We supply practical-science kits to schools. We want a small tethered underwater vehicle that pupils build themselves and then drive round a course in a pool.

1. Volume: 5,000 kits a year, sold as parts. Pupils of 12 and over build them with hand tools, glue and a soldering iron.
2. Driving: one pupil on the deck makes it go ahead, astern, up and down, and turn on the spot. Letting go of a control stops that motion. It crosses 6 m of water in 30 s.
3. Rings: it picks up two course rings and carries both at once. Each has an 80 mm bore, a mass of 0.1 kg and weighs up to 0.5 N in water. Climbing with both, it stays within 15 degrees of level.
4. Loose objects 30 mm across or larger, within the same total load, must stay aboard.
5. Empty and at rest, it lies within 5 degrees of level and stays near the depth where it is left.
6. Water: chlorinated pools, 3 m deep, up to 10 m from the driver. The deck reaches 35 °C.
7. Supply: the schools' own 12 V, 7 Ah lead-acid battery, which weighs 2.1 kg and has 4.8 x 0.8 mm tabs. Draw at most 81 W at 12 V.
8. A jammed drive or a shorted cable must harm no wiring, and must clear without spare parts.
9. Storage: without its cable, the vehicle fits a tote 550 x 300 x 200 mm inside. Vehicle and hand control together weigh at most 2 kg, without cable and battery.
10. A broken frame part can be replaced from ordinary hardware-shop stock.
11. Classes need one place to attach their own experiment, outside the cargo space and clear of moving parts.
12. Cost: 90 dollars a kit for parts, without the battery. The maker is a plastics moulder whose presses take parts up to 150 mm across. It has no labour for final assembly.

## Design

**What the rings, the tote and the battery demand**

Two rings weigh 1.0 N in water, and each metre of hanging cable adds about 0.2 N, the first of which the trim takes up. The lifting drive therefore needs more than 1.2 N at a depth of 2 m, and more than 1.4 N at 3 m. Crossing 6 m in 30 s is 0.2 m/s. Even a flat plate that fills the tote's 300 x 200 mm end would drag only 0.5 x 1000 x 1.2 x 0.06 x 0.2² = 1.4 N. The battery alone weighs more than vehicle and hand control may together, so it stays on deck and power comes down the cable. The hardest knock is on land, when the whole vehicle, about 15 N, is set down on one end.

**A flooded frame instead of a hull**

A watertight hull would keep the motors dry, but at 3 m a 200 x 150 mm hatch carries 29 kPa x 0.03 m² = 870 N, on a seal fitted by pupils. A flooded frame carries no pressure. Moulded in one piece, it would not fit the 150 mm presses. I use half-inch Schedule 40 PVC pipe, 21.3 mm outside with a 2.8 mm wall, and stock fittings, which hardware shops sell.

The box measures 210 x 160 x 96 mm between pipe centres. With 15 N on a prong's tip, 120 mm from its socket, the pipe sees 1800 N mm / 669 mm³ = 2.7 MPa, where PVC bears about 50. Drain holes of 6.35 mm in the frame's corner fittings let water in and air out.

**Prongs for rings, a floor for loose cargo**

Two prongs reach forward, 160 mm apart. Each has 66 mm of bare pipe and ends in a 45 degree street elbow, whose top stands 18.8 mm above the pipe, so a ring must be lifted to come off.

The floor is polyethylene netting at 12 mm pitch. Two lapped turns of vinyl tape make a fence round the frame. The widest gap in the floor, beside the vertical thruster, is about 20 mm.

**Lifting at the bow, not amidships**

A vertical thruster amidships would lift the empty vehicle level. The rings, however, hang 0.21 m ahead of the centre of buoyancy and pull the bow down with 0.21 N m x cos(tilt). Against an estimated righting moment of 0.44 N m x sin(tilt), that is about 26 degrees, and the brief allows 15.

I strap the thruster behind the front rail, 92 mm ahead of that centre. Its 1.4 N gives back 0.13 N m, which leaves about 10 degrees. The price is paid when empty: a held switch pitches the bow up about 17 degrees on a climb and down about 25 on a dive.

**Foam above, steel below**

Six pieces of polyethylene foam displace about 680 cm³ and lift 6.6 N. That is some 2.6 N more than the flooded vehicle weighs. I could cut foam away, but I add two 18 x 72 mm bars of 316 stainless steel on the floor, 2.4 N in water. Bars and matching foam sit 101 mm apart in height and supply 0.24 N m of the righting moment. Without them the loaded climb would tilt by about 20 degrees.

Cable ties pass through cross holes in the bars, so a slack tie cannot drop one. Moving one bar by a mesh cell changes the trim by about 2 degrees.

**Thrusters that a class can seal**

Three ready-made sealed thrusters could cost at most 30 dollars each, even if the rest of the kit were free. I use three 12 V brushed 365 motors, potted in plumbing wax inside moulded HDPE canisters. The shaft runs through 4.2 mm of soft wax, so there is no lip seal to fit or to drag. An LDPE cap snaps over a butyl pad.

The 40 mm nylon propeller has 12 mm pitch and needs no gearing. At 0.85 A the loop of 5.3 ohms leaves 12 - 4.5 = 7.5 V for speed, or 7.5/12 x 11,000 = 6,900 rpm. The propeller takes about 7 mN m there; the motor gives 7.5 on the current that its fuse holds at 40 °C, and 20 stalled. The motor's own bronze bushes carry the 2.2 N of thrust. Ahead and on a climb the wash strikes the canister, which leaves an estimated 1.4 N. Before a guard takes its share, that lifts both rings at 2 m, but has nothing to spare at 3 m.

The side thrusters are taped to the rear uprights, 215 mm apart. They give 2.8 N ahead. Opposed, they turn the vehicle with (1.4 + 2.2) x 0.107 = 0.4 N m. Open blades can cut a pupil's fingers, so each propeller turns in a moulded ABS guard. This is a grille on 14 legs, which slide past the blades onto the canister, where a cable tie draws them tight. No opening is wider than 8 mm. A 12 mm finger sinks 2 mm between the legs, and the blades turn 3 mm behind the guard's outside. Whether a soft fingertip stays clear by the 1 mm left has to be tested. The side guards stand 2 mm above the fence. Each grille covers about a fifth of its propeller's disc, and its cost in thrust has to be tested. The turning thread ends 1.3 mm outside the grille, which must be moved out and closed over it.

**An outrigger for the class's experiment**

A pipe outrigger under the rear port corner carries a leaning mast with an open half-inch socket at its head. It weighs about 0.5 N in water, as much as the foam on its mast lifts. A saddle of cut pipe and one M5 screw join it to the rear rail, so no pipe crosses the floor. It adds about 80 mm of length.

**Thumb switches, fuses and cable**

Speed controllers would add electronics and cost, and the course needs only on, off and reverse. Three sprung centre-off toggles, one for each motor, stop their drive when released. Two are soldered to a board in an ABS box, and the third is wired to it.

The tether is 5.8 mm four-pair network cable. Its 24 AWG pairs have 2 ohms over 12 m and back, and lose 1.7 V at 0.85 A. A resettable fuse ahead of each toggle holds 1.1 A, or 0.95 A at 40 °C, and trips by 1.95 A. A warm stalled motor draws 2.1 A. Neither end has margin: a full battery drives a motor on up to 0.95 A, and at 11 V a warm stall draws 2.1 x 11/12 = 1.9 A. A finer pitch with a smaller fuse must widen the gap, which may cost thrust. A 7 A push-to-reset breaker stands at the battery. It is rated to break 1000 A, where the battery gives about 12 V / 0.025 ohms = 480 A into a short.

The cable is tied to the lower rear rail. The starboard pair's slack is taped and then tied, so that it cannot reach a propeller. A keyed six-pin plug joins the tether to the box.

**Making the kit**

- Pipe: 19 pieces sawn to length. The rear rail and the spur are jig-drilled for the saddle's screw.
- Canisters, caps, propellers, guards, box and lid: injection moulded, with draft. The largest is 110 mm long.
- Couplers: turned from brass.
- Ballast: sawn, drilled and tumbled, so that no edge cuts a tie.
- Foam: cut from extruded tube.
- Board: etched FR4.

Fittings, netting, motors, switches and cable are bought.

**Building and mending it**

Pupils cement the lower frame, then tie on floor and ballast. The outrigger, uprights and top frame with its floats follow. Each canister cap must be threaded on its leads before they are soldered. Then the motor is potted, capped, given its propeller and guard, and taped to its pipe. The box comes last, and trimming is done in the water.

A thruster comes off by cutting its tape and its pair, whose solder joints lie in the wax. The cemented frame does not come apart, so a broken pipe has to be sawn out together with neighbouring fittings and pipes.

**Check against the brief**

1. Volume: met; 5,000 sets suit small moulds, sawn stock, turned couplers and etched boards. Building by pupils: to be tested with a class.
2. Motions: met when empty, 1.4 N x cos 17° = 1.3 N up, less what the guard takes, against 0.4 N of cable at 3 m being the weakest; turning on the spot is to be tested, since one thruster's 2.2 N astern exceeds the other's 1.4 N ahead. Stop on release: to be tested; the motor stops, but the vehicle glides on until the water slows it. Speed: to be tested; 2.8 N, less what the guards take and falling as the vehicle gathers way, stands against 1.4 N plus the cable's drag.
3. Rings: missed at 3 m by estimate, where one more metre of cable takes the last of the lift. Foam along the cable, 24 cm³ to a metre and in a form that still lets it coil, must carry its weight; that leaves 1.4 - 1.0 = 0.4 N, less what the guards and the netting under item 4 take. The floats' lift at 3 m has to be tested too, since a squeeze of 6% would take all 0.4 N. At 2 m with the bare cable, to be tested: 1.4 - 1.0 - 0.2 = 0.2 N is left for what the guards take, and the tilt is about 10 degrees, plus 1 for each 0.1 N that guards and netting take. With the switch released, the loaded vehicle sinks and hangs roughly 26 degrees bow down. A held dive adds 2.0 N x 0.092 m = 0.18 N m and tips it to about 47, past the prong tips' 45, so the rings can slide off: steeper tips must hold them. Picking up: to be tested; the 43 mm high tips enter the 80 mm bores.
4. Loose objects: met for balls and blocks, since the fence reaches at least 36 mm above the floor, whose widest gap is about 20 mm; missed for thin discs, which can slip through it on edge. Netting must close that gap up to the canister, which may cost some lift, and tape the slots of 3 to 11 mm that floor and fence leave along the rails. How both pass the thruster's leads, the ties and the prongs has to be worked out.
5. Level at rest: to be tested; I expect 2 degrees. Keeping its depth: missed. The 0.2 N of lift balances 1 m of hanging cable, so the vehicle slowly rises from less than about 1 m and slowly sinks from deeper. Once the cable carries itself, that 0.2 N must be trimmed away at the rear rail, where the cable hung, or the bow drops. Floats squeezed by 3% would still sink the vehicle from deeper water, which has to be tested.
6. Distance: met with the box at the pool's edge, since 10 m out and 3 m down take 10.4 of 11.3 m of cable. Sealing at 3 m: to be tested. The box is not watertight and must stay on deck. Deck heat: to be tested. Chlorine: to be tested on the steel shaft, bare for 1.5 mm behind the coupler; if it rusts, it must be stainless.
7. Supply: not shown; 3 x 12 V x 2.25 A = 81 W with all motors stalled leaves no margin for a motor below its nominal 3 ohms, so a lowest resistance has to be agreed with its maker. A full battery gives slightly more until the fuses trip.
8. Jams, and shorts in the tether: to be tested with the finer pitch and smaller fuses; what jams a propeller has to come out between the guard's legs, since taking the guard off costs a cable tie. Shorts in the supply cord: to be tested. A fuse would blow and need a spare, where the breaker needs a push. Opening within 1 s at 70 A, it lets through 70² x 1 = 4,900 A²s, and the cord's 0.82 mm² cores bear (115 x 0.82)² = 8,900. Right behind the breaker, 480 A leaves 8,900 / 480² = 0.04 s, which its curve has to confirm.
9. Size: met, 473 x 261 x 168 mm without the cable, which stays soldered to the vehicle. Mass: met by estimate, 1.7 kg.
10. Frame repairs: missed for a single part. Pipe and fittings are shop stock, but a cemented part comes out only with its neighbours. Screws instead of cement must hold the sockets, so that each part can be drawn out; their places, and the order in which neighbours come loose, have to be worked out, and their hold has to be tested.
11. Experiment: met, by the open socket, behind the frame and over 100 mm from any blade; the experiment needs its own float or weight, so that it neither sinks nor lifts the vehicle.
12. Cost: not shown; every part has to be priced against the 90 dollars before release. Stock pipe, wax potting, plain switches and assembly by pupils serve it. Press size: met, 145 mm across the box's corners against 150.

The weak spots are the pitching when empty, the thin lift margin, and the front float, which takes about a tenth of the vertical thrust on a dive.

**What holds up the release**

The model that follows still has a bare cable, the gaps in floor and fence, cemented sockets, low prong tips, bare thread ends and fuses without margin. All hold up its release, since each misses the brief, may miss it or endangers pupils.

design.py (build123d, millimetres) builds the pieces and their assembly, and ends with product, the parts list, where each made piece names the folder of its shop programs. Its other words: bodies: what moves as one, the first standing still; joins: how the copies of a body hold; joints: a tree, each at 0 in the pose drawn; order: each copy with the way it comes from, and how far; show: about six seconds of the product at work; beside: lies by the product; carries: the load of its use; yearly: how many are made in a year; spec: the ratings, loads, sizes and flows of such a product; drives: what moves each axis; tools: tool points with their payload; balances: it walks, flies, swims or balances; harnesses: wires and cables with their ends, holds and runs, cut to length. Part 1 of 2:

FILE: design.py
"""Tethered underwater vehicle: a flooded frame of PVC pipe, three wax-potted thrusters, and its switch box."""

from math import atan, cos, degrees, pi, radians, sin, sqrt, tan

from build123d import *

# The prongs point to -x; port is -y.

UP = Align.CENTER, Align.CENTER, Align.MIN
DOWN = Align.CENTER, Align.CENTER, Align.MAX
X, Y, Z = Vector(1, 0, 0), Vector(0, 1, 0), Vector(0, 0, 1)

# Pipe: half-inch Schedule 40, ASTM D1785
PIPE_D, PIPE_WALL = 21.3, 2.8
PIPE_R = PIPE_D / 2

# Stock fittings: half-inch taper sockets for solvent cement, ASTM D2466
SOCKET_MOUTH_D, SOCKET_STOP_D, SOCKET_DEPTH = 21.55, 21.22, 19
LEAD_IN, HUB_EDGE, HUB_BLEND = 0.5, 0.8, 2
STOP = 13  # from a fitting's centre to the pipe's end
ARM = STOP + SOCKET_DEPTH
HUB_D, KNUCKLE_D = 27.6, 27.8
BORES = 19, 18.4, 17.8
DRAFT = tan(radians(0.6))
DRAIN_D = 6.35
TIP_ANGLE, TIP_STOP, TIP_SPIGOT = 45, 5, 31
TIP_BEND_D, TIP_BEND_START, TIP_BEND_IN = 27.2, 13, 1.6  # the swept bend: where it leaves the hub, and how far it cuts the corner
TIP_NECK = (8, 24.2), (13, 22.2), (19, PIPE_D)  # it narrows into the spigot: distance along this, and diameter
TIP_DRAIN_D, TIP_DRAIN_AT, GATE_MARK = 4.8, 13, (3.5, 0.4)
CORNER_DRAIN, FOUR_WAY_DRAIN, ELBOW_DRAIN = (-1, -1, 1), (0, -1, 1), (-1, -3, 0)  # ways out from the centre

# Frame, between pipe centres
LENGTH, WIDTH, HEIGHT = 210, 160, 96
SIDE = WIDTH / 2
PRONG = 122

# Outrigger
SPLAY, STUB, LINK, MAST, MAST_LEAN, MAST_HEAD_TURN = 22.5, 90, 85, 128, 29, -10
# Its short spur crosses under the port end of the rear rail, with a saddle of cut pipe between the two.
# One screw through their jig-drilled holes sets the outrigger level, and the saddle's seats set its splay
SPUR, SPUR_CROSSING, SADDLE_Y, SADDLE_WEB, SADDLE_SEAT_D = 80, 50, -36, 9, 21.5
BOLT_D, BOLT_L, BOLT_HOLE_D, BOLT_HEAD_D, BOLT_HEAD_H, BOLT_KEY = 5, 60, 5.2, 9.5, 2.75, 3  # ISO 7380
NUT_AF, NUT_HEX, NUT_H = 8, 4.7, 6.2  # ISO 7040

PIPE_LENGTHS = {
    "side_rail": LENGTH - 2 * STOP,
    "cross_rail": WIDTH - 2 * STOP,
    "upright": HEIGHT - 2 * STOP,
    "prong": PRONG - STOP - TIP_STOP,
    "stub": STUB - STOP,
    "link": LINK - 2 * STOP,
    "spur": SPUR - STOP,
    "saddle": 2 * SADDLE_WEB,
    "mast": MAST - 2 * STOP,
}

# Floats: diameter and length; the bore is stretched over the pipe
FLOAT_BORE = 20
FLOATS = {"port_float": (55, 84), "starboard_float": (55, 65), "cross_float": (50, 80), "trim_float": (50, 32)}
PORT_FLOAT_X, STARBOARD_FLOAT_X, MAST_FLOAT_AT = 55, 53, 62
TRIM_AHEAD, TRIM_Y = 13, 12  # the trim float that lies on the lower rear rail
TRIM_R = FLOATS["trim_float"][0] / 2
TRIM_RISE = sqrt((TRIM_R + PIPE_R) ** 2 - TRIM_AHEAD**2)

# Floor mesh: extruded netting, cut from the roll
MESH_T, STRAND = 1.5, 1.6
CELL, CELL_SIDE = 12, 8  # pitch both ways, and a cell's straight side
CELL_EDGE = (CELL + STRAND) / 2  # from a cell's middle to the outside of its strand
MESH_COLUMNS, MESH_ROWS = 17, 8  # cells along the frame, and to each side
TONGUE_COLUMNS, TONGUE_ROWS = 20, 3  # the middle runs on under the tether
HATCH_COLUMNS, HATCH_ROWS = 5, 2  # opening for the vertical thruster
NOTCH = 2 * CELL  # in its aft edge, round the saddle
MESH_DROP = KNUCKLE_D / 2 + MESH_T  # from the lower rails' centres to its underside

OUTRIGGER_DROP = PIPE_D + SADDLE_WEB
LOWER = KNUCKLE_D / 2 + OUTRIGGER_DROP  # height of the lower rails
UPPER = LOWER + HEIGHT

# Flooded, the bare vehicle lifts 2.6 N, more than its vertical thruster can push down. A bar on the mesh inside each lower
# side rail leaves 0.2 N. Its two ties are threaded through it, so it stays even if they slacken; for trim it is tied a cell further on
BALLAST_D, BALLAST_L, BALLAST_X = 18, 72, {-1: 11.5 * CELL, 1: 6.5 * CELL}
BALLAST_HOLE_D, BALLAST_HOLE_PITCH = 4.5, 4 * CELL
BALLAST_DOWN = (KNUCKLE_D - BALLAST_D) / 2
BALLAST_IN = sqrt((PIPE_R + BALLAST_D / 2) ** 2 - BALLAST_DOWN**2)

# Cable ties and tape
TIE_W, TIE_T, TIE_HEAD = 2.5, 1, (5, 3.6, 4.7)
FRONT_TIES_Y, END_TIES_Y = (-3 * CELL, 3 * CELL), (-CELL, 3 * CELL)
TAPE_T, PATCH_W, SIDE_PATCH_X, FRONT_PATCHES_Y = 0.3, 18, 99, (0, 25)
FENCE_EDGES = (-20, 17, 50), (25, 12, 36), (60, 10, 29), (110, 8, 29), (145, 8, 23), (230, 8, 23)
FENCE_LAP = 0.5  # the share of its height that the second turn covers
BAND_W, BAND_T, BAND_SPREAD, BAND_PITCH = 6.5, 0.5, 12.5, 13

# Thruster: z runs along the shaft, from the outside of the canister's floor
CAN_D, CAN_L, CAN_WALL, CAN_EDGE = 33, 49, 1.2, 2
CAN_AHEAD, BAND_BEHIND = 20, 7.5  # how far the floor stands ahead of the carrying pipe, and the band's middle behind it
CAN_ABOVE = 36
# The cap's snap bead catches by 0.35; it goes in on 19 degrees and comes out on 48, as does the groove off its core
BEAD, BEAD_Z, BEAD_BACK, BEAD_LAND, BEAD_RAMP, GROOVE_PLAY = 0.45, 1.6 - CAN_L, 0.4, 0.3, 1.3, 0.05
SKIRT_L, SKIRT_T, SKIRT_PLAY = 3.7, 0.8, 0.1
CAP_D, CAP_T = 34.6, 1.2
THUMB_W, THUMB_OUT = 10, 2.5  # the tab that lifts the cap
LEAD_D, LEAD_HOLE_D = 1.4, 1.6
WAX_LAYER, WAX_SHORT, WRAP_T = 6, 4, 0.2  # the wax is poured to 4 short of the mouth
BUTYL_D, BUTYL_T = 24, 5
MOTOR_D, MOTOR_L, MOTOR_CAP_L, MOTOR_BOSS_D, MOTOR_BOSS_H = 27.7, 32.6, 5.5, 10, 2
TAB_AT, TAB = 9, (0.4, 2.8, 3.5)
SHAFT_D, SHAFT_L, SHAFT_HOLE_D = 2.3, 20, 2.35
MOTOR_Z = -CAN_WALL - WAX_LAYER - WRAP_T
MOTOR_BACK = MOTOR_Z - MOTOR_L

# Propeller and its fixing, with a 4-40 UNC thread
THREAD_D, THREAD_PITCH, THREAD_L = 2.85, 0.635, 15
RELIEF_D, RELIEF_W = 2, 1.1
COUPLER_D, COUPLER_BODY, COUPLER_BORE_D, COUPLER_BORE_L, COUPLER_CHAMFER = 4.8, 14, 2.35, 11.5, 0.4
COUPLER_LEAD_IN, COUPLER_Z = 0.3, 1.5
TEE_NUT_D, TEE_NUT_H, TEE_NUT_FLANGE, PRONG_SIZE, PRONG_AT = 8, 4.2, 1, (1.4, 1.2, 1.3), 3.1
LOCK_NUT_AF, LOCK_NUT_HEX, LOCK_NUT_H = 6.35, 2.4, 3.6
PROP_D, PROP_HUB_D, PROP_HUB_L, PROP_BORE = 40, 8, 6.5, 3.2  # wider than the canister, which stands in its wash
PROP_PITCH = 12  # loads the motor to two fifths of its stall current, so that a fuse can tell the two apart
PROP_SLOT_W, PROP_SLOT_H = 1.5, 1.6
# Radius, chord and thickness of the blade's sections
BLADE = (2.9, 4.4, 1.5), (6, 6.5, 1.3), (10, 6.5, 1), (14, 5, 0.7), (18, 3.2, 0.5), (PROP_D / 2, 1.8, 0.3)

# Finger guard: no opening is wider than 8, and the blades turn 3 behind its outside
GUARD_R, GUARD_BORE_R, GUARD_FRONT, GUARD_T = 23, 21.4, 27.2, 2
GUARD_RINGS, GUARD_RING_W, GUARD_BARS, GUARD_BAR_W = (5.6, 13.8), 1.2, 7, 1.4
GUARD_LEGS, GUARD_LEG_W = 14, 1.5  # an even number, so that both blades stand between legs when it slides on
GUARD_FOOT_R, GUARD_SEAT_R, GUARD_WEB, GUARD_GRIP, GUARD_TIE_Z = 16, 18.2, (-0.5, 2), 7.5, -4
TEE_NUT_Z = COUPLER_Z + COUPLER_BODY
PROP_Z = TEE_NUT_Z + TEE_NUT_H

# Switch box, which stays dry at the surface, with its front toward +y
BOX_AT = 345, -355, 0
BOX_W, BOX_D, BOX_H, BOX_WALL, BOX_R, BOX_DRAFT = 110, 100, 30, 2, 5, 1
BOSS_D, CORING_D, PILOT_D, PILOT_L, SCREW_HOLE_D = 6, 3.6, 2.3, 9, 3.2
LIP_H, LIP_T, LIP_L = 2, 1.2, 60
WALL_HOLE_Z, SWITCH_HOLE_D, GLAND_HOLE_D, GX_HOLE_D = 17, 6.4, 12.2, 16.5  # the gland nut's corners pass under the lid's lip
TOGGLE_X, TOGGLE_Y, FRONT_X = 24, -6, 17
BOARD_W, BOARD_D, BOARD_T, BOARD_Y, BOARD_R = 84, 36, 1.6, -4, 2
BOARD_SCREWS = 76, 28
LID_SCREWS = BOX_W - 2 * BOX_R, BOX_D - 2 * BOX_R
SCREW_D, SCREW_L, SCREW_HEAD_D, SCREW_HEAD_H = 2.9, 9.5, 5.5, 2.4

# Toggle switch with an M6 x 0.75 bush
BUSH_D, BUSH_L, BUSH_PITCH, TOGGLE_CASE = 6, 9, 0.75, (12.2, 13.2, 9.7)
PIVOT, BALL_D, LEVER_L, LEVER_D, THROW = 6.9, 4.3, 11, 3, 12.5
POLE_PITCH, PIN_PITCH, PIN_SIZE, PIN_HOLE_D = 4.8, 4.7, (1.3, 0.8, 4.2), 1.8
PANEL_NUT_AF, PANEL_NUT_H = 8, 2

# Cable gland M12 x 1.5, closed on its cable
GLAND_D, GLAND_PITCH, GLAND_THREAD_L, GLAND_AF, GLAND_H, GLAND_NUT_AF, GLAND_NUT_H = 12, 1.5, 8, 15, 21, 18, 5
CABLE_D = 5.8

# The tether's keyed plug and panel socket, GX16 with 6 pins, from the inside of the wall
GX_D, GX_PITCH, GX_FRONT, GX_BACK, GX_FLANGE, GX_NUT_AF, GX_NUT_H = 16, 1, 11.5, 7.5, (19, 2.5), 18, 2
GX_BORE, GX_SLEEVE_D, GX_FLOOR, GX_SLOT, GX_KEY = 13.2, 12.9, 1, (2.2, 1.2), (1.8, 0.7)
GX_PIN_CIRCLE, GX_PIN_D, GX_PIN_L, GX_CUP_L = 7.6, 1, 8.5, 4.5
PLUG_D, PLUG_L, PLUG_RING, PLUG_RING_Z, PLUG_NECK, PLUG_CLAMP = 17, 40, (19, 10.6), 4.5, (11, 8), 5

# Slide terminals for the battery's 4.8 x 0.8 tabs
TERMINAL, TERMINAL_SLOT, TERMINAL_BARREL = (7.5, 3.6, 10), (4.8, 0.8, 7), (3.6, 9)
TERMINALS_AT, TERMINAL_GAP = (220, -505), 30

# In-line breaker with its reset button on top, and its distance behind the positive terminal
BREAKER_CASE, BREAKER_L, BREAKER_END_D, BREAKER_BUTTON, BREAKER_BEHIND = (16, 14, 34), 50, 5, (7, 3), 50


def hub_radius(along):
    return HUB_D / 2 - along * DRAFT


def can_radius(z):
    return CAN_D / 2 - z * DRAFT


def can_offset(ahead):
    """From the carrying pipe's centre to the shaft."""
    return PIPE_R + can_radius(-ahead)


def turned(*outline):
    """A solid of revolution about z, from (radius, z) corners."""
    with BuildPart() as solid:
        with BuildSketch(Plane.XZ):
            Polygon(*outline, align=None)
        revolve(axis=Axis.Z)
    return solid.part


def tube(d, bore, length):
    with BuildPart() as piece:
        with BuildSketch():
            Circle(d / 2)
            Circle(bore / 2, mode=Mode.SUBTRACT)
        extrude(amount=length)
    return piece.part


def pipe(name):
    return tube(PIPE_D, PIPE_D - 2 * PIPE_WALL, PIPE_LENGTHS[name])


def foam(name):
    d, length = FLOATS[name]
    return tube(d, FLOAT_BORE, length)


def make_side_rail():
    return pipe("side_rail")


def make_cross_rail():
    return pipe("cross_rail")


def bolted_pipe(name, hole_at):
    with BuildPart() as piece:
        add(pipe(name))
        with Locations(Plane((0, 0, hole_at), z_dir=Y)):
            Hole(BOLT_HOLE_D / 2)
    return piece.part


def make_rear_rail():
    return bolted_pipe("cross_rail", SIDE + SADDLE_Y - STOP)


def make_upright():
    return pipe("upright")


def make_prong():
    return pipe("prong")


def make_stub():
    return pipe("stub")


def make_link():
    return pipe("link")


def make_spur():
    return bolted_pipe("spur", SPUR_CROSSING - STOP)


# The saddle's seats, for the rear rail above and the spur below: z runs along each
SADDLE_SEATS = [Plane((0, 0, (PIPE_LENGTHS["saddle"] + side * (SADDLE_WEB + SADDLE_SEAT_D)) / 2), z_dir=Y.rotate(Axis.Z, turn))
                for side, turn in ((1, 0), (-1, SPLAY))]


def make_saddle():
    with BuildPart() as saddle:
        add(pipe("saddle"))
        with Locations(*SADDLE_SEATS):
            Hole(SADDLE_SEAT_D / 2)
    return saddle.part


def make_mast():
    return pipe("mast")


def make_port_float():
    return foam("port_float")


def make_starboard_float():
    return foam("starboard_float")


def make_cross_float():
    return foam("cross_float")


def make_trim_float():
    return foam("trim_float")


# The arms of each fitting: the way that its socket opens, and its bore
CORNER_ARMS = ((1, 0, 0), BORES[0]), ((0, 1, 0), BORES[1]), ((0, 0, -1), BORES[2])
FOUR_WAY_ARMS = (((-1, 0, 0), BORES[0]), *CORNER_ARMS)
TEE_ARMS, ELBOW_ARMS = FOUR_WAY_ARMS[:3], CORNER_ARMS[:2]
TIP_WAY = -cos(radians(TIP_ANGLE)), sin(radians(TIP_ANGLE)), 0


def toward(way):
    """Turns z onto an arm's way."""
    return Plane((0, 0, 0), (-1, 0, 0) if way[2] else (0, 0, 1), way).location


def hub(stop=STOP):
    end = stop + SOCKET_DEPTH
    with BuildPart() as arm:
        Cone(HUB_D / 2, hub_radius(end), end, align=UP)
        fillet(arm.edges().group_by(Axis.Z)[-1], HUB_EDGE)
    return arm.part


def socket_room(bore, stop=STOP, blind=False):
    """The room in one arm: bore, pipe stop, taper socket and lead-in. A blind bore ends round, behind the centre."""
    end = stop + SOCKET_DEPTH
    with BuildPart() as room:
        with BuildSketch(Plane.XZ):
            with BuildLine():
                foot = 0, -bore / 2 if blind else 0
                Polyline((bore / 2, 0), (bore / 2 + stop * DRAFT, stop), (SOCKET_STOP_D / 2, stop), (SOCKET_MOUTH_D / 2, end - LEAD_IN),
                         (SOCKET_MOUTH_D / 2 + LEAD_IN, end), (0, end), foot)
                if blind:
                    RadiusArc(foot, (bore / 2, 0), -bore / 2)
                else:
                    Line(foot, (bore / 2, 0))
            make_face()
        revolve(axis=Axis.Z)
    return room.part


def fitting(arms, drain=None):
    through = arms[0][1] == arms[1][1]
    with BuildPart() as body:
        Sphere(KNUCKLE_D / 2)
        for way, _ in arms:
            add(toward(way) * hub())
        fillet(body.edges().filter_by(GeomType.BSPLINE), HUB_BLEND)
        for k, (way, bore) in enumerate(arms):
            add(toward(way) * socket_room(bore, blind=k == 0 and not through), mode=Mode.SUBTRACT)
        if drain:
            with Locations(Plane(Vector(drain).normalized() * KNUCKLE_D / 2, z_dir=drain)):
                Hole(DRAIN_D / 2, PIPE_R)
    return body.part


def make_corner():
    return fitting(CORNER_ARMS, CORNER_DRAIN)


def make_four_way():
    return fitting(FOUR_WAY_ARMS, FOUR_WAY_DRAIN)


def make_tee():
    return fitting(TEE_ARMS)


def make_elbow():
    return fitting(ELBOW_ARMS, ELBOW_DRAIN)


def make_prong_tip():
    """A 45 degree street elbow, whose raised spigot keeps a ring on the prong."""
    spigot = Vector(TIP_WAY)
    sections = [*((X * at, -X, 2 * hub_radius(at)) for at in (TIP_BEND_START, (TIP_BEND_START + TIP_STOP) / 2)),
                ((spigot + X).normalized() * TIP_BEND_IN, spigot - X, TIP_BEND_D), *((spigot * at, spigot, d) for at, d in TIP_NECK)]
    with BuildPart() as tip:
        for origin, normal, d in sections:
            with BuildSketch(Plane(origin, -Z, normal)):
                Circle(d / 2)
        loft()
        extrude(tip.faces().sort_by(Axis((0, 0, 0), spigot))[-1], TIP_SPIGOT - TIP_NECK[-1][0])
        add(split(toward((1, 0, 0)) * hub(TIP_STOP), Plane.YZ.offset(TIP_BEND_START), mode=Mode.PRIVATE))
        add(toward((1, 0, 0)) * socket_room(BORES[0], TIP_STOP, blind=True), mode=Mode.SUBTRACT)
        with Locations(toward(TIP_WAY)):
            Cylinder(PIPE_R - PIPE_WALL, TIP_SPIGOT, align=UP, mode=Mode.SUBTRACT)
    return tip.part


def make_drilled_prong_tip():
    with BuildPart() as tip:
        add(make_prong_tip())
        with Locations((0, 0, TIP_BEND_D / 2)):
            Cylinder(GATE_MARK[0] / 2, 2 * GATE_MARK[1])
        with Locations(Plane((TIP_DRAIN_AT, HUB_D / 2, 0), z_dir=Y)):
            Hole(TIP_DRAIN_D / 2, PIPE_R)
    return tip.part


def make_ballast():
    with BuildPart() as bar:
        Cylinder(BALLAST_D / 2, BALLAST_L)
        with Locations(Plane.XZ), GridLocations(0, BALLAST_HOLE_PITCH, 1, 2):
            Hole(BALLAST_HOLE_D / 2)
    return bar.part


def make_floor_mesh():
    """Hexagon netting, trimmed along its strands."""
    half, shoulder, tip = CELL / 2, CELL_SIDE / 2, CELL - CELL_SIDE / 2
    cells = [(column * CELL - row % 2 * half, row * CELL) for row in range(-MESH_ROWS, MESH_ROWS + 1) for column in range(TONGUE_COLUMNS + 2)]
    with BuildSketch() as opening:
        Polygon((half, -shoulder), (half, shoulder), (0, tip), (-half, shoulder), (-half, -shoulder), (0, -tip), align=None)
        offset(amount=-STRAND / 2, kind=Kind.INTERSECTION)
    with BuildPart() as mesh:
        with BuildSketch():
            with Locations((-CELL_EDGE, 0)):
                for columns, rows in (MESH_COLUMNS, MESH_ROWS), (TONGUE_COLUMNS, TONGUE_ROWS):
                    Rectangle(columns * CELL + 2 * CELL_EDGE, 2 * rows * CELL, align=(Align.MIN, Align.CENTER))
            with Locations((CELL_EDGE, 0)):
                Rectangle(HATCH_COLUMNS * CELL - CELL_EDGE - STRAND / 2, 2 * HATCH_ROWS * CELL, align=(Align.MIN, Align.CENTER), mode=Mode.SUBTRACT)
            with Locations((LENGTH - NOTCH / 2, SADDLE_Y)):
                Rectangle(TONGUE_COLUMNS * CELL, NOTCH, align=(Align.MIN, Align.CENTER), mode=Mode.SUBTRACT)
            with Locations(cells):
                add(opening.sketch, mode=Mode.SUBTRACT)
        extrude(amount=MESH_T)
    return mesh.part


def cable_tie(inside, outside, head):
    """A closed strap between two outlines, with its head standing on the point given."""
    with BuildPart() as tie:
        with BuildSketch():
            add(outside)
            add(inside, mode=Mode.SUBTRACT)
        extrude(amount=TIE_W / 2, both=True)
        with Locations(head):
            Box(*TIE_HEAD, align=(Align.CENTER, Align.MAX, Align.CENTER))
    return tie.part


def rail_wrap(left, right, thickness, ballast=False):
    """The inside and outside of a strap round a lower rail and the mesh between left and right."""
    with BuildSketch() as inside:
        if ballast:
            with Locations((-BALLAST_IN, -BALLAST_DOWN)):
                Circle(BALLAST_D / 2)
            split(bisect_by=Plane.YZ.offset(left))
        Circle(PIPE_R)
        with Locations((left, -MESH_DROP)):
            Rectangle(right - left, MESH_T, align=Align.MIN)
        make_hull()
    with BuildSketch() as outside:
        add(inside.sketch)
        offset(amount=thickness)
    return inside.sketch, outside.sketch


def make_side_tie():
    """Round the rail, down through the ballast's hole, and back under a strand of the mesh."""
    left = sqrt(BALLAST_HOLE_D**2 - TIE_W**2) / 2 - BALLAST_IN
    right = (MESH_ROWS - 1.5) * CELL - SIDE
    return cable_tie(*rail_wrap(left, right, TIE_T, ballast=True), ((left + right) / 2, -MESH_DROP))


def make_front_tie():
    """It takes in one whole cell behind the mesh's cut edge."""
    return cable_tie(*rail_wrap(-CELL - STRAND / 2, STRAND / 2, TIE_T), (-CELL / 2, -MESH_DROP))


def make_end_tie():
    return cable_tie(*rail_wrap(-CELL_EDGE, CELL_EDGE, TIE_T), (0, -MESH_DROP))


def patch(overhang):
    """Tape from a lower rail over the mesh's cut edge."""
    inside, outside = rail_wrap(0, overhang, TAPE_T)
    with BuildPart() as tape:
        with BuildSketch():
            add(outside)
            add(inside, mode=Mode.SUBTRACT)
        extrude(amount=PATCH_W / 2, both=True)
        split(bisect_by=Plane.YZ.offset(TIE_HEAD[0] / 2 + TAPE_T))
    return tape.part


def make_side_patch():
    return patch(MESH_ROWS * CELL - SIDE)


def make_front_patch():
    return patch(CELL_EDGE)


def pair_outline(r, centre, far_r):
    """What a taut strap encloses round two circles, one at the origin."""
    centre = Vector(centre)
    along = centre.normalized()
    lean = (r - far_r) / centre.length
    left, right = (along * lean + Vector(-along.Y, along.X) * side * sqrt(1 - lean**2) for side in (1, -1))
    with BuildSketch() as loop:
        with BuildLine():
            ThreePointArc(left * r, -along * r, right * r)
            Line(right * r, centre + right * far_r)
            ThreePointArc(centre + right * far_r, centre + along * far_r, centre + left * far_r)
            Line(centre + left * far_r, left * r)
        make_face()
    return loop.sketch


def make_float_tie():
    centre = TRIM_AHEAD, TRIM_RISE
    return cable_tie(pair_outline(PIPE_R, centre, TRIM_R - TIE_T), pair_outline(PIPE_R + TIE_T, centre, TRIM_R),
                     Location(centre, 90) * Pos(0, TIE_T - TRIM_R))


def fence_turn(r, share):
    with BuildPart() as tape:
        with BuildSketch(), Locations((LENGTH / 2, 0)):
            RectangleRounded(LENGTH + 2 * (r + TAPE_T), WIDTH + 2 * (r + TAPE_T), r + TAPE_T)
            RectangleRounded(LENGTH + 2 * r, WIDTH + 2 * r, r, mode=Mode.SUBTRACT)
        extrude(amount=HEIGHT)
        with BuildSketch(Plane.XZ):
            Polygon(*((x, foot) for x, foot, _ in FENCE_EDGES), *((x, foot + share * (top - foot)) for x, foot, top in FENCE_EDGES[::-1]), align=None)
        extrude(amount=WIDTH, both=True, mode=Mode.INTERSECT)
    return tape.part


def make_fence():
    """Two lapped turns of tape round the four lower corners; it keeps a load on the floor."""
    r = hub_radius(FENCE_EDGES[-1][1])
    with BuildPart() as fence:
        add(fence_turn(r, 1))
        add(fence_turn(r + TAPE_T, FENCE_LAP))
    return fence.part


def can_slice(low, high, grow=0):
    """The canister's cone between two heights, wider by grow a side."""
    return turned((0, low), (can_radius(low) + grow, low), (can_radius(high) + grow, high), (0, high))


def lashing(ahead, behind):
    """A square lashing of tape: twice round the pipe, twice round the canister."""
    rings = -can_offset(ahead), -behind
    reach = (BAND_PITCH - BAND_W) / 2 + 2 * BAND_T
    with BuildPart() as band:
        for y in -BAND_SPREAD, BAND_SPREAD:
            with BuildSketch(Plane((can_offset(ahead), y, -ahead), (1, 0, 0), (0, -1, 0))):
                add(pair_outline(PIPE_R + BAND_T, rings, reach + BAND_T))
                add(pair_outline(PIPE_R, rings, reach), mode=Mode.SUBTRACT)
                Rectangle(2 * can_offset(ahead), 2 * CAN_L, mode=Mode.INTERSECT)
            extrude(amount=BAND_W / 2, both=True)
        for side in -1, 1:
            z = side * BAND_PITCH / 2 - ahead - behind
            add(can_slice(z - BAND_W / 2, z + BAND_W / 2, BAND_T))
        add(can_slice(-CAN_L, 0), mode=Mode.SUBTRACT)
    return band.part


def make_thruster_band():
    return lashing(CAN_AHEAD, BAND_BEHIND)


def make_vertical_band():
    return lashing(CAN_ABOVE, 0)


def canister_body():
    with BuildPart() as body:
        add(can_slice(-CAN_L, 0))
        fillet(body.edges().group_by(Axis.Z)[-1], CAN_EDGE)
    return body.part


def snap_bead(height):
    r, crest = can_radius(BEAD_Z) - CAN_WALL - SKIRT_PLAY, BEAD_Z + BEAD_BACK * height / BEAD
    end = crest + BEAD_LAND + BEAD_RAMP
    return turned((0, BEAD_Z), (r, BEAD_Z), (r + height, crest), (r + height, crest + BEAD_LAND), (can_radius(end) - CAN_WALL - SKIRT_PLAY, end), (0, end))


def canister_room():
    with BuildPart() as room:
        add(can_slice(-CAN_L, -CAN_WALL, -CAN_WALL))
        fillet(room.edges().group_by(Axis.Z)[-1], CAN_EDGE - CAN_WALL)
        add(snap_bead(BEAD + GROOVE_PLAY))
    return room.part


def make_canister():
    with BuildPart() as canister:
        add(canister_body())
        add(canister_room(), mode=Mode.SUBTRACT)
        Hole(SHAFT_HOLE_D / 2)
    return canister.part


def cap_moulding():
    r = can_radius(-CAN_L) - CAN_WALL - SKIRT_PLAY - SKIRT_T
    with BuildPart() as cap:
        with BuildSketch(Plane.XY.offset(-CAN_L)):
            Circle(CAP_D / 2)
            with Locations((0, CAP_D / 2)):
                RectangleRounded(THUMB_W, 2 * THUMB_OUT, CAP_T)
        extrude(amount=-CAP_T)
        fillet(cap.edges().group_by(Axis.Z)[0], CAP_T / 2)
        add(can_slice(-CAN_L, SKIRT_L - CAN_L, -CAN_WALL - SKIRT_PLAY))
        add(snap_bead(BEAD))
        with Locations((0, 0, -CAN_L)):
            Cone(r, r + SKIRT_L * DRAFT, SKIRT_L, align=UP, mode=Mode.SUBTRACT)
    return cap.part


def make_canister_cap():
    with BuildPart() as cap:
        add(cap_moulding())
        with GridLocations(2 * TAB_AT, 0, 2, 1):
            Hole(LEAD_HOLE_D / 2, 2 * CAN_L)
    return cap.part


def make_butyl_seal():
    """The cap squeezes it by a fifth onto the wax, and shut round both leads; it then fills four fifths of the skirt."""
    with BuildPart() as seal:
        with BuildSketch(Plane.XY.offset(-CAN_L)):
            Circle(BUTYL_D / 2)
            with GridLocations(2 * TAB_AT, 0, 2, 1):
                Circle(LEAD_D / 2, mode=Mode.SUBTRACT)
        extrude(amount=BUTYL_T)
    return seal.part


def make_motor():
    with BuildPart() as motor:
        Cylinder(MOTOR_D / 2, MOTOR_L - MOTOR_CAP_L, align=DOWN)
        fillet(motor.edges().group_by(Axis.Z)[-1], 0.9)
        with Locations((0, 0, -MOTOR_L)):
            Cylinder(MOTOR_D / 2 - 0.5, MOTOR_CAP_L, align=UP)  # brush cap
            with GridLocations(2 * TAB_AT, 0, 2, 1):
                Box(*TAB, align=DOWN)
        with Locations((0, 0, MOTOR_BOSS_H)):
            Cylinder(MOTOR_BOSS_D / 2, MOTOR_L + 2 * MOTOR_BOSS_H, align=DOWN)  # seats of the two sintered bushes
            Hole(SHAFT_D / 2 + 0.02, MOTOR_L + MOTOR_BOSS_H)
    return motor.part


def make_motor_shaft():
    with BuildPart() as shaft:
        with Locations((0, 0, SHAFT_L)):
            Cylinder(SHAFT_D / 2, SHAFT_L + MOTOR_L - 0.1, align=DOWN)
        chamfer(shaft.edges().group_by(Axis.Z)[-1], 0.3)
    return shaft.part


def make_motor_wrap():
    """Vinyl tape over every opening in the can."""
    with BuildPart() as wrap:
        with Locations((0, 0, -MOTOR_L / 2)):
            Cylinder(MOTOR_D / 2 + WRAP_T, MOTOR_L + 2 * WRAP_T)
            Cylinder(MOTOR_D / 2, MOTOR_L, mode=Mode.SUBTRACT)
            Hole(MOTOR_BOSS_D / 2)
        with Locations((0, 0, -MOTOR_L)), GridLocations(2 * TAB_AT, 0, 2, 1):
            Box(*TAB, align=DOWN, mode=Mode.SUBTRACT)
    return wrap.part


def make_front_wax():
    """The first pour, in which the shaft runs."""
    with BuildPart() as wax:
        add(canister_room())
        split(bisect_by=Plane.XY.offset(MOTOR_Z + WRAP_T))
        with Locations((0, 0, MOTOR_Z)):
            Cylinder(MOTOR_BOSS_D / 2, MOTOR_BOSS_H, align=UP, mode=Mode.SUBTRACT)
        Hole(SHAFT_HOLE_D / 2)
    return wax.part


def make_rear_wax():
    """The second pour, round the can and over the terminals; it sets level, short of the cap's skirt."""
    with BuildPart() as wax:
        add(can_slice(WAX_SHORT - CAN_L, MOTOR_Z + WRAP_T, -CAN_WALL))
        with Locations((0, 0, MOTOR_Z - MOTOR_L / 2)):
            Cylinder(MOTOR_D / 2 + WRAP_T, MOTOR_L + 2 * WRAP_T, mode=Mode.SUBTRACT)
            Cylinder(MOTOR_BOSS_D / 2, MOTOR_L + 2 * MOTOR_BOSS_H, mode=Mode.SUBTRACT)
        with GridLocations(2 * TAB_AT, 0, 2, 1):
            Hole(TAB[1] / 2 + 0.1, CAN_L)  # filled by the solder joints and the knotted leads
    return wax.part


def make_coupler():
    with BuildPart() as coupler:
        Cylinder(COUPLER_D / 2, COUPLER_BODY, align=UP)
        Cylinder(THREAD_D / 2, COUPLER_BODY + THREAD_L, align=UP)
        ends = coupler.edges().group_by(Axis.Z)
        chamfer(ends[0] + ends[-1], COUPLER_CHAMFER)
        with Locations((0, 0, COUPLER_BODY)):
            add(tube(COUPLER_D, RELIEF_D, RELIEF_W), mode=Mode.SUBTRACT)
        r = COUPLER_BORE_D / 2
        add(turned((0, 0), (r + COUPLER_LEAD_IN, 0), (r, COUPLER_LEAD_IN), (r, COUPLER_BORE_L), (0, COUPLER_BORE_L + r / tan(radians(59)))), mode=Mode.SUBTRACT)
    return coupler.part


def make_tee_nut():
    """Its two prongs drive the propeller by the slot in the hub."""
    with BuildPart() as nut:
        Cylinder(COUPLER_D / 2, TEE_NUT_H, align=UP)
        with Locations((0, 0, TEE_NUT_H)):
            Cylinder(TEE_NUT_D / 2, TEE_NUT_FLANGE, align=DOWN)
            with PolarLocations(PRONG_AT, 2, 90):
                Box(*PRONG_SIZE, align=UP)
        Hole(THREAD_D / 2)
    return nut.part


def hex_nut(across_flats, height, d):
    with BuildPart() as nut:
        with BuildSketch():
            RegularPolygon(across_flats / 2, 6, major_radius=False)
        extrude(amount=height)
        Hole(d / 2)
    return nut.part


def insert_nut(across_flats, hexagon, height, d):
    with BuildPart() as nut:
        Cylinder(across_flats / 2 - 0.2, height, align=UP)
        fillet(nut.edges().group_by(Axis.Z)[-1], 0.7)
        add(hex_nut(across_flats, hexagon, d))
        Hole(d / 2)
    return nut.part


def make_lock_nut():
    return insert_nut(LOCK_NUT_AF, LOCK_NUT_HEX, LOCK_NUT_H, THREAD_D)


def make_saddle_nut():
    return insert_nut(NUT_AF, NUT_HEX, NUT_H, BOLT_D)


def make_saddle_screw():
    with BuildPart() as screw:
        Cylinder(BOLT_HEAD_D / 2, BOLT_HEAD_H, align=UP)
        fillet(screw.edges().group_by(Axis.Z)[-1], BOLT_D / 2)
        Cylinder(BOLT_D / 2, BOLT_L, align=DOWN)
        chamfer(screw.edges().group_by(Axis.Z)[0], 0.6)
        with BuildSketch(Plane.XY.offset(BOLT_HEAD_H)):
            RegularPolygon(BOLT_KEY / 2, 6, major_radius=False)
        extrude(amount=-0.7 * BOLT_KEY, mode=Mode.SUBTRACT)
    return screw.part


def blade_plane(radius):
    return Plane((radius, 0, PROP_HUB_L / 2), (0, 1, 0), (1, 0, 0))


def blade_angle(radius):
    return degrees(atan(PROP_PITCH / (2 * pi * radius)))


def make_propeller():
    """Two right-handed blades of constant pitch, faired to both edges, since either may lead."""
    with BuildPart() as blade:
        for radius, chord, thickness in BLADE:
            with BuildSketch(blade_plane(radius)):
                Ellipse(chord / 2, thickness / 2, rotation=blade_angle(radius))
        loft()
    with BuildPart() as propeller:
        Cone(PROP_HUB_D / 2, PROP_HUB_D / 2 - PROP_HUB_L * DRAFT, PROP_HUB_L, align=UP, rotation=(0, 0, 90))
        with PolarLocations(0, 2):
            add(blade.part)
        Hole(PROP_BORE / 2)
        Box(PROP_SLOT_W, 2 * PROP_HUB_D, PROP_SLOT_H, align=UP, mode=Mode.SUBTRACT)
    return propeller.part


def make_guard():
    """A grille on legs, whose feet slide past the blades and seat on the canister's rounded edge."""
    top, turn = GUARD_FRONT + GUARD_T, radians(180 / GUARD_LEGS)
    low, high = GUARD_WEB
    flank = [(r * cos(turn) + GUARD_LEG_W / 2 * sin(turn), r * sin(turn) - GUARD_LEG_W / 2 * cos(turn)) for r in (GUARD_FOOT_R - 2, GUARD_R + 3)]
    with BuildPart() as guard:
        add(turned((GUARD_FOOT_R, -GUARD_GRIP), (GUARD_SEAT_R, -GUARD_GRIP), (GUARD_SEAT_R, low), (GUARD_R + (top - low) * DRAFT, low),
                   (GUARD_R, top), (GUARD_BORE_R, top), (GUARD_BORE_R - (top - high) * DRAFT, high), (GUARD_FOOT_R, high)))
        add(canister_body(), mode=Mode.SUBTRACT)
        with BuildSketch(Plane.XY.offset(-GUARD_GRIP)), PolarLocations(0, GUARD_LEGS):  # the gaps between the legs
            Polygon(*((x, -y) for x, y in flank), *flank[::-1], align=None)
        extrude(amount=GUARD_FRONT + GUARD_GRIP, taper=degrees(atan(DRAFT)), mode=Mode.SUBTRACT)
        with Locations((0, 0, GUARD_FRONT)):
            for r in GUARD_RINGS:
                add(tube(2 * r + GUARD_RING_W, 2 * r - GUARD_RING_W, GUARD_T))
            with PolarLocations(GUARD_RINGS[1], GUARD_BARS):
                Box(2 * (GUARD_RINGS[1] - GUARD_RINGS[0]), GUARD_BAR_W, GUARD_T, align=UP)
    return guard.part


def make_guard_tie():
    """Round the guard's feet, with its head away from the carrying pipe."""
    return cable_tie(Circle(GUARD_SEAT_R), Circle(GUARD_SEAT_R + TIE_T), Location((-GUARD_SEAT_R, 0), -90))


BOARD_Z = BOX_H - TOGGLE_CASE[2] - BOARD_T
WALL_HOLES = (-FRONT_X, 1, SWITCH_HOLE_D), (FRONT_X, 1, GX_HOLE_D), (0, -1, GLAND_HOLE_D)  # x, front or back, diameter


def box_wall(x, side):
    """The outside of the front (1) or back (-1) wall at a hole; z points out."""
    lean = radians(BOX_DRAFT)
    y = BOX_D / 2 - (BOX_H - WALL_HOLE_Z) * tan(lean)
    return Plane((x, side * y, WALL_HOLE_Z), (-side, 0, 0), (0, side * cos(lean), -sin(lean)))


def core_pin(d, depth):
    """A drafted blind hole of mean diameter d, down from z = 0."""
    taper = depth / 2 * DRAFT
    return turned((0, -depth), (d / 2 - taper, -depth), (d / 2 + taper, 0), (0, 0))


def box_body():
    with BuildPart() as body:
        with BuildSketch(Plane.XY.offset(BOX_H)):
            RectangleRounded(BOX_W, BOX_D, BOX_R)
        extrude(amount=-BOX_H, taper=BOX_DRAFT)
        fillet(body.edges().group_by(Axis.Z)[0], BOX_WALL)
        for y, spacing, top in (0, LID_SCREWS, BOX_H), (BOARD_Y, BOARD_SCREWS, BOARD_Z):  # posts and bosses are cored from below
            with Locations((0, y, 0)), GridLocations(*spacing, 2, 2):
                add(core_pin(CORING_D, top - PILOT_L - BOX_WALL), rotation=(180, 0, 0), mode=Mode.SUBTRACT)
    return body.part


def box_rooms():
    """The inside of the box, between its corner posts and round the board's bosses, and the posts' pilot holes."""
    boss_h, pilot = BOARD_Z - BOX_WALL, core_pin(PILOT_D, PILOT_L)
    with BuildPart() as room:
        with BuildSketch(Plane.XY.offset(BOX_H)):
            Rectangle(BOX_W - 2 * BOX_WALL, BOX_D - 2 * BOX_WALL)
            with GridLocations(BOX_W, BOX_D, 2, 2):
                RectangleRounded(2 * BOX_R + BOSS_D, 2 * BOX_R + BOSS_D, BOSS_D / 2, mode=Mode.SUBTRACT)
        extrude(amount=BOX_WALL - BOX_H, taper=BOX_DRAFT)
        fillet(room.edges().group_by(Axis.Z)[0], BOX_WALL / 4)
        with Locations((0, BOARD_Y, BOARD_Z)), GridLocations(*BOARD_SCREWS, 2, 2):
            Cone(BOSS_D / 2 + boss_h * tan(radians(BOX_DRAFT)), BOSS_D / 2, boss_h, align=DOWN, mode=Mode.SUBTRACT)
            add(pilot)
    return [room.part, *(Pos(i * LID_SCREWS[0] / 2, j * LID_SCREWS[1] / 2, BOX_H) * pilot for i in (-1, 1) for j in (-1, 1))]


def make_box():
    with BuildPart() as box:
        add(box_body())
        add(box_rooms(), mode=Mode.SUBTRACT)
        for x, side, d in WALL_HOLES:
            with Locations(box_wall(x, side)):
                Hole(d / 2, 2 * BOX_WALL)
    return box.part


def lid_moulding():
    with BuildPart() as lid:
        with BuildSketch():
            RectangleRounded(BOX_W, BOX_D, BOX_R)
        extrude(amount=BOX_WALL, taper=BOX_DRAFT)
        fillet(lid.edges().group_by(Axis.Z)[-1], BOX_WALL / 2)
        inset = 2 * BOX_WALL + LIP_T + 0.5
        with BuildSketch():  # lips that locate it between the walls
            with GridLocations(BOX_W - inset, 0, 2, 1):
                Rectangle(LIP_T, LIP_L)
            with GridLocations(0, BOX_D - inset, 1, 2):
                Rectangle(LIP_L, LIP_T)
        extrude(amount=-LIP_H, taper=BOX_DRAFT)
        with GridLocations(*LID_SCREWS, 2, 2):
            Hole(SCREW_HOLE_D / 2)
    return lid.part


def make_lid():
    with BuildPart() as lid:
        add(lid_moulding())
        with Locations((-TOGGLE_X, TOGGLE_Y), (TOGGLE_X, TOGGLE_Y)):
            Hole(SWITCH_HOLE_D / 2)
    return lid.part


def make_switch_board():
    with BuildPart() as board:
        with BuildSketch():
            RectangleRounded(BOARD_W, BOARD_D, BOARD_R)
        extrude(amount=BOARD_T)
        with GridLocations(*BOARD_SCREWS, 2, 2):
            Hole(SCREW_HOLE_D / 2)
        with Locations((-TOGGLE_X, TOGGLE_Y - BOARD_Y), (TOGGLE_X, TOGGLE_Y - BOARD_Y)), GridLocations(POLE_PITCH, PIN_PITCH, 2, 3):
            Hole(PIN_HOLE_D / 2)
    return board.part


def tapping_shank(d, length):
    return turned((0, -length), (d / 10, -length), (d / 2, 0.8 * d - length), (d / 2, 0), (0, 0))


def cross_recess(d):
    with BuildPart() as recess, PolarLocations(0, 2, 0, 180):
        Box(0.9 * d, d / 4, 0.45 * d, align=DOWN)
    return recess.part


def make_screw():
    with BuildPart() as screw:
        Cylinder(SCREW_HEAD_D / 2, SCREW_HEAD_H, align=UP)
        fillet(screw.edges().group_by(Axis.Z)[-1], SCREW_D / 3)
        add(tapping_shank(SCREW_D, SCREW_L))
        with Locations((0, 0, SCREW_HEAD_H)):
            add(cross_recess(SCREW_D), mode=Mode.SUBTRACT)
    return screw.part


def make_toggle():
    with BuildPart() as toggle:
        Cylinder(BUSH_D / 2, BUSH_L, align=UP)
        chamfer(toggle.edges().group_by(Axis.Z)[-1], 0.4)
        Box(*TOGGLE_CASE, align=DOWN)
        with Locations((0, 0, -TOGGLE_CASE[2])), GridLocations(POLE_PITCH, PIN_PITCH, 2, 3):
            Box(*PIN_SIZE, align=DOWN)
        with Locations((0, 0, BUSH_L)):
            Hole(BALL_D / 2 + 0.05, BUSH_L - PIVOT + BALL_D / 2 + 0.1)
    return toggle.part


def make_toggle_lever():
    with BuildPart() as lever:
        with Locations((0, 0, PIVOT)):
            Sphere(BALL_D / 2)
            Cone(LEVER_D / 3, LEVER_D / 2 - 0.05, LEVER_L, align=UP)
        with Locations((0, 0, PIVOT + LEVER_L)):
            Sphere(LEVER_D / 2)
    return lever.part


def make_toggle_nut():
    return hex_nut(PANEL_NUT_AF, PANEL_NUT_H, BUSH_D)


def make_gland():
    with BuildPart() as gland:
        Cylinder(GLAND_AF / 2 - 0.3, GLAND_H, align=UP)
        fillet(gland.edges().group_by(Axis.Z)[-1], 3)
        for z, height in (0, 5), (6, 7):  # hexagons of the body and the dome nut
            with Locations((0, 0, z)):
                add(hex_nut(GLAND_AF, height, GLAND_D))
        Cylinder(GLAND_D / 2, GLAND_THREAD_L, align=DOWN)
        chamfer(gland.edges().group_by(Axis.Z)[0], 0.7)
        Hole(CABLE_D / 2)
    return gland.part


def make_gland_nut():
    return hex_nut(GLAND_NUT_AF, GLAND_NUT_H, GLAND_D)


GX_PINS = [*(at.position for at in PolarLocations(GX_PIN_CIRCLE / 2, 5, -90)), Vector()]


def make_tether_socket():
    with BuildPart() as socket:
        Cylinder(GX_D / 2, GX_FRONT, align=UP)
        chamfer(socket.edges().group_by(Axis.Z)[-1], 0.4)
        Cylinder(GX_D / 2, GX_BACK, align=DOWN)
        Cylinder(GX_FLANGE[0] / 2, GX_FLANGE[1], align=DOWN)
        with BuildSketch(Plane.XY.offset(GX_FLOOR)):
            Circle(GX_BORE / 2)
            with Locations((0, GX_BORE / 2)):
                Rectangle(*GX_SLOT)
        extrude(amount=GX_FRONT, mode=Mode.SUBTRACT)
        with Locations((0, 0, -GX_BACK - GX_CUP_L)), Locations(GX_PINS):
            Cylinder(GX_PIN_D / 2, GX_CUP_L + GX_BACK + GX_FLOOR + GX_PIN_L, align=UP)
    return socket.part


def make_tether_plug():
    """Body, coupling ring and cable clamp as one, closed on a turn of heat-shrink sleeve"""
    with BuildPart() as plug:
        with Locations((0, 0, PLUG_RING_Z)):
            Cylinder(PLUG_D / 2, PLUG_L - PLUG_NECK[1] - PLUG_RING_Z, align=UP)
            chamfer(plug.edges().group_by(Axis.Z)[-1], 2.5)
            Cylinder(PLUG_RING[0] / 2, PLUG_RING[1], align=UP)
        Cylinder(GX_D / 2, GX_FRONT, align=UP, mode=Mode.SUBTRACT)
        with BuildSketch(Plane.XY.offset(GX_FLOOR)):
            Circle(GX_SLEEVE_D / 2)
            with Locations((0, GX_BORE / 2)):
                Rectangle(*GX_KEY)
            with Locations(GX_PINS):
                Circle(GX_PIN_D / 2 + 0.03, mode=Mode.SUBTRACT)
        extrude(amount=GX_FRONT - GX_FLOOR)
        with Locations((0, 0, PLUG_L)):
            Cylinder(PLUG_NECK[0] / 2, PLUG_NECK[1], align=DOWN)
            Box(PLUG_D, PLUG_CLAMP, PLUG_CLAMP, align=DOWN)
    return plug.part


def make_socket_nut():
    return hex_nut(GX_NUT_AF, GX_NUT_H, GX_D)


def make_slide_terminal():
    with BuildPart() as terminal:
        Box(*TERMINAL, align=UP)
        fillet(terminal.edges().filter_by(Axis.Z), 1)
        Cylinder(TERMINAL_BARREL[0] / 2 - 0.1, TERMINAL_BARREL[1], align=DOWN)
        with Locations((0, 0, TERMINAL[2])):
            Box(*TERMINAL_SLOT, align=DOWN, mode=Mode.SUBTRACT)
    return terminal.part


def make_breaker():
    with BuildPart() as breaker:
        with Locations((0, 0, BREAKER_L / 2)):
            Box(*BREAKER_CASE)
        fillet(breaker.edges().filter_by(Axis.Z), 1)
        Cylinder(BREAKER_END_D / 2, BREAKER_L, align=UP)  # sleeved terminals at both ends
        with Locations(Plane((0, BREAKER_CASE[1] / 2, BREAKER_L / 2), z_dir=Y)):
            Cylinder(BREAKER_BUTTON[0] / 2, BREAKER_BUTTON[1], align=UP)
    return breaker.part


def place(origin, z, x=None):
    return Plane(origin=origin, x_dir=x, z_dir=z).location


def point(frame, x=0, y=0, z=0):
    return [round(v, 3) for v in (frame * Pos(x, y, z)).position]


def way(frame, x=0, y=0, z=0):
    return [round(v, 6) for v in (frame * Pos(x, y, z)).position - frame.position]


SPUR_WAY, SADDLE_AT = Y.rotate(Axis.Z, SPLAY), Vector(LENGTH, SADDLE_Y, LOWER - OUTRIGGER_DROP / 2)
OUTRIGGER = Pos(SADDLE_AT - Z * OUTRIGGER_DROP / 2 - SPUR_WAY * SPUR_CROSSING) * Rot(0, 0, SPLAY)
MAST_FOOT = OUTRIGGER * Location((LINK, 0, 0), (-MAST_LEAN, 0, 0))
ELBOWS = MAST_FOOT * place((0, 0, 0), Y, -X), MAST_FOOT * Location((0, 0, MAST), MAST_HEAD_TURN) * place((0, 0, 0), X, -Z)
THRUSTERS = {
    "port": place((LENGTH - CAN_AHEAD, -SIDE - can_offset(CAN_AHEAD), LOWER + HEIGHT / 2), -X, Y),
    "starboard": place((LENGTH - CAN_AHEAD, SIDE + can_offset(CAN_AHEAD), LOWER + HEIGHT / 2), -X, -Y),
    "vertical": place((can_offset(CAN_ABOVE), 0, LOWER + CAN_ABOVE), Z, -X),
}
BOX = Pos(BOX_AT)
TOGGLES = {
    "port": BOX * Pos(-TOGGLE_X, TOGGLE_Y, BOX_H),
    "starboard": BOX * Pos(TOGGLE_X, TOGGLE_Y, BOX_H),
    "vertical": BOX * box_wall(-FRONT_X, 1).location * Pos(0, 0, -BOX_WALL),
}
TETHER_SOCKET = BOX * box_wall(FRONT_X, 1).location * Pos(0, 0, -BOX_WALL)
GLAND = BOX * box_wall(0, -1).location
TERMINALS = [place((TERMINALS_AT[0], TERMINALS_AT[1] + side * TERMINAL_GAP / 2, TERMINAL[1] / 2), -X, Y) for side in (-1, 1)]
BREAKER = place((TERMINALS_AT[0] + BREAKER_BEHIND, TERMINALS_AT[1] - TERMINAL_GAP / 2, BREAKER_CASE[1] / 2), X, Y)

if __name__ == "__main__":
    side_rail, cross_rail, upright, prong = make_side_rail(), make_cross_rail(), make_upright(), make_prong()
    corner, four_way, tee, elbow, ballast = make_corner(), make_four_way(), make_tee(), make_elbow(), make_ballast()
    cross_float, trim_float = make_cross_float(), make_trim_float()
    side_tie, front_tie, end_tie = make_side_tie(), make_front_tie(), make_end_tie()
    front_patch, band = make_front_patch(), make_thruster_band()
    canister, cap, butyl, front_wax, rear_wax = make_canister(), make_canister_cap(), make_butyl_seal(), make_front_wax(), make_rear_wax()
    motor, shaft, wrap = make_motor(), make_motor_shaft(), make_motor_wrap()
    coupler, tee_nut, propeller, lock_nut = make_coupler(), make_tee_nut(), make_propeller(), make_lock_nut()
    guard, guard_tie = make_guard(), make_guard_tie()
    toggle, lever, toggle_nut = make_toggle(), make_toggle_lever(), make_toggle_nut()
    screw, terminal = make_screw(), make_slide_terminal()
    sides, thrusters, toggles = (-SIDE, SIDE), THRUSTERS.values(), TOGGLES.values()
    assembly = Compound(children=[
        *[place((STOP, y, z), X) * side_rail for z in (UPPER, LOWER) for y in sides],  # Side rail
        *[place((x, STOP - SIDE, z), Y) * cross_rail for x, z in ((0, UPPER), (LENGTH, UPPER), (0, LOWER))],  # Cross rail
        place((LENGTH, STOP - SIDE, LOWER), Y, X) * make_rear_rail(),  # Rear rail-1
        *[Pos(x, y, LOWER + STOP) * upright for x in (0, LENGTH) for y in sides],  # Upright
        place((0, -SIDE, UPPER), Z, X) * corner,  # Corner-1
        place((0, SIDE, UPPER), Z, -Y) * corner,  # Corner-2
        place((LENGTH, -SIDE, UPPER), Z, Y) * corner,  # Corner-3
        place((LENGTH, SIDE, UPPER), Z, -X) * corner,  # Corner-4
        place((LENGTH, -SIDE, LOWER), -Z, -X) * corner,  # Corner-5
        place((LENGTH, SIDE, LOWER), -Z, -Y) * corner,  # Corner-6
        *[place((0, side * SIDE, LOWER), -Z, side * X) * four_way for side in (-1, 1)],  # Four way
        *[place((-STOP, y, LOWER), -X) * prong for y in sides],  # Prong
        place((-PRONG, -SIDE, LOWER), -Y, X) * make_prong_tip(),  # Prong tip-1
        place((-PRONG, SIDE, LOWER), -Y, X) * make_drilled_prong_tip(),  # Drilled prong tip-1
        place((PORT_FLOAT_X, -SIDE, UPPER), X) * make_port_float(),  # Port float-1
        place((STARBOARD_FLOAT_X, SIDE, UPPER), X) * make_starboard_float(),  # Starboard float-1
        *[place((x, -FLOATS["cross_float"][1] / 2, UPPER), Y) * cross_float for x in (0, LENGTH)],  # Cross float
        Pos(0, 0, LOWER - MESH_DROP) * make_floor_mesh(),  # Floor mesh-1
        *[place((x + k * BALLAST_HOLE_PITCH / 2, s * SIDE, LOWER), s * X, s * Y) * side_tie for s, x in BALLAST_X.items() for k in (-1, 1)],  # Side tie
        *[place((0, y, LOWER), Y, -X) * front_tie for y in FRONT_TIES_Y],  # Front tie
        *[place((LENGTH, y, LOWER), Y, -X) * end_tie for y in END_TIES_Y],  # End tie
        place((SIDE_PATCH_X, -SIDE, LOWER), -X, -Y) * make_side_patch(),  # Side patch-1
        *[place((0, y, LOWER), Y, -X) * front_patch for y in FRONT_PATCHES_Y],  # Front patch
        *[place((x, side * (SIDE - BALLAST_IN), LOWER - BALLAST_DOWN), X, Y) * ballast for side, x in BALLAST_X.items()],  # Ballast
        Pos(0, 0, LOWER) * make_fence(),  # Fence-1
        OUTRIGGER * tee,  # Tee-1
        OUTRIGGER * place((-STOP, 0, 0), -X) * make_stub(),  # Stub-1
        OUTRIGGER * place((STOP, 0, 0), X) * make_link(),  # Link-1
        OUTRIGGER * place((0, STOP, 0), Y, X) * make_spur(),  # Spur-1
        Pos(SADDLE_AT - Z * PIPE_LENGTHS["saddle"] / 2) * make_saddle(),  # Saddle-1
        place(SADDLE_AT - Z * (SADDLE_WEB / 2 + PIPE_D), -Z, X) * make_saddle_screw(),  # Saddle screw-1
        Pos(SADDLE_AT + Z * (SADDLE_WEB / 2 + PIPE_D)) * make_saddle_nut(),  # Saddle nut-1
        *[at * elbow for at in ELBOWS],  # Elbow
        MAST_FOOT * Pos(0, 0, STOP) * make_mast(),  # Mast-1
        MAST_FOOT * Pos(0, 0, MAST_FLOAT_AT) * trim_float,  # Trim float-1
        place((LENGTH - TRIM_AHEAD, TRIM_Y, LOWER + TRIM_RISE), Y) * trim_float,  # Trim float-2
        place((LENGTH, TRIM_Y + FLOATS["trim_float"][1] / 2, LOWER), Y, -X) * make_float_tie(),  # Float tie-1
        *[at * canister for at in thrusters],  # Canister
        *[at * front_wax for at in thrusters],  # Front wax
        *[at * Pos(0, 0, MOTOR_Z) * motor for at in thrusters],  # Motor
        *[at * Pos(0, 0, MOTOR_Z) * shaft for at in thrusters],  # Motor shaft

        *[at * Pos(0, 0, MOTOR_Z) * wrap for at in thrusters],  # Motor wrap
        *[at * rear_wax for at in thrusters],  # Rear wax
        *[at * butyl for at in thrusters],  # Butyl seal
        *[at * cap for at in thrusters],  # Canister cap
        *[at * Pos(0, 0, COUPLER_Z) * coupler for at in thrusters],  # Coupler
        *[at * Pos(0, 0, TEE_NUT_Z) * tee_nut for at in thrusters],  # Tee nut
        *[at * Pos(0, 0, PROP_Z) * propeller for at in thrusters],  # Propeller
        *[at * Pos(0, 0, PROP_Z + PROP_HUB_L) * lock_nut for at in thrusters],  # Lock nut
        *[at * guard for at in thrusters],  # Guard
        *[at * Pos(0, 0, GUARD_TIE_Z) * guard_tie for at in thrusters],  # Guard tie
        *[THRUSTERS[name] * band for name in ("port", "starboard")],  # Thruster band
        THRUSTERS["vertical"] * make_vertical_band(),  # Vertical band-1
        BOX * make_box(),  # Box-1
        BOX * Pos(0, BOARD_Y, BOARD_Z) * make_switch_board(),  # Switch board-1
        BOX * Pos(0, 0, BOX_H) * make_lid(),  # Lid-1
        *[BOX * Pos(0, BOARD_Y, BOARD_Z + BOARD_T) * at * screw for at in GridLocations(*BOARD_SCREWS, 2, 2)],  # Screw
        *[BOX * Pos(0, 0, BOX_H + BOX_WALL) * at * screw for at in GridLocations(*LID_SCREWS, 2, 2)],  # Screw
        *[at * toggle for at in toggles],  # Toggle
        *[at * lever for at in toggles],  # Toggle lever
        *[at * Pos(0, 0, BOX_WALL) * toggle_nut for at in toggles],  # Toggle nut
        TETHER_SOCKET * make_tether_socket(),  # Tether socket-1
        TETHER_SOCKET * Pos(0, 0, BOX_WALL) * make_socket_nut(),  # Socket nut-1
        TETHER_SOCKET * make_tether_plug(),  # Tether plug-1
        GLAND * make_gland(),  # Gland-1
        GLAND * Pos(0, 0, -BOX_WALL - GLAND_NUT_H) * make_gland_nut(),  # Gland nut-1
        *[at * terminal for at in TERMINALS],  # Slide terminal
        BREAKER * make_breaker(),  # Breaker-1
    ])


WHITE, RED, YELLOW, BLACK = "#ecebe0 plastic", "#e2505a foam", "#dcd83c foam", "black plastic"
MADE = {
    **dict.fromkeys(("Side rail", "Cross rail", "Rear rail", "Upright"), ("PVC", WHITE)),
    **dict.fromkeys(("Prong", "Stub", "Link", "Spur", "Saddle", "Mast"), ("PVC", WHITE)),
    "Ballast": ("stainless steel 316", "stainless steel"),
    **dict.fromkeys(("Port float", "Starboard float", "Trim float"), ("foam", RED)),
    "Cross float": ("foam", YELLOW),
    "Canister": ("HDPE", BLACK),
    "Canister cap": ("LDPE", BLACK),
    "Coupler": ("brass C360", "brass"),
    "Propeller": ("PA6", "light grey plastic"),
    "Guard": ("ABS", BLACK),
    "Box": ("ABS", BLACK),
    "Lid": ("ABS", BLACK),
    "Switch board": ("FR4", "green"),
}
MOTOR = "small brushed DC motor 365, 12 V, 11000 rpm, 3 ohm, shaft 2.3 x 20"
TOGGLE = "toggle switch M6, (on)-off-(on), DPDT, 5 A 28 V DC"
WAX = {"bought": "plumbing seal wax, potting", "material": "wax", "finish": "#d9b45a plastic"}
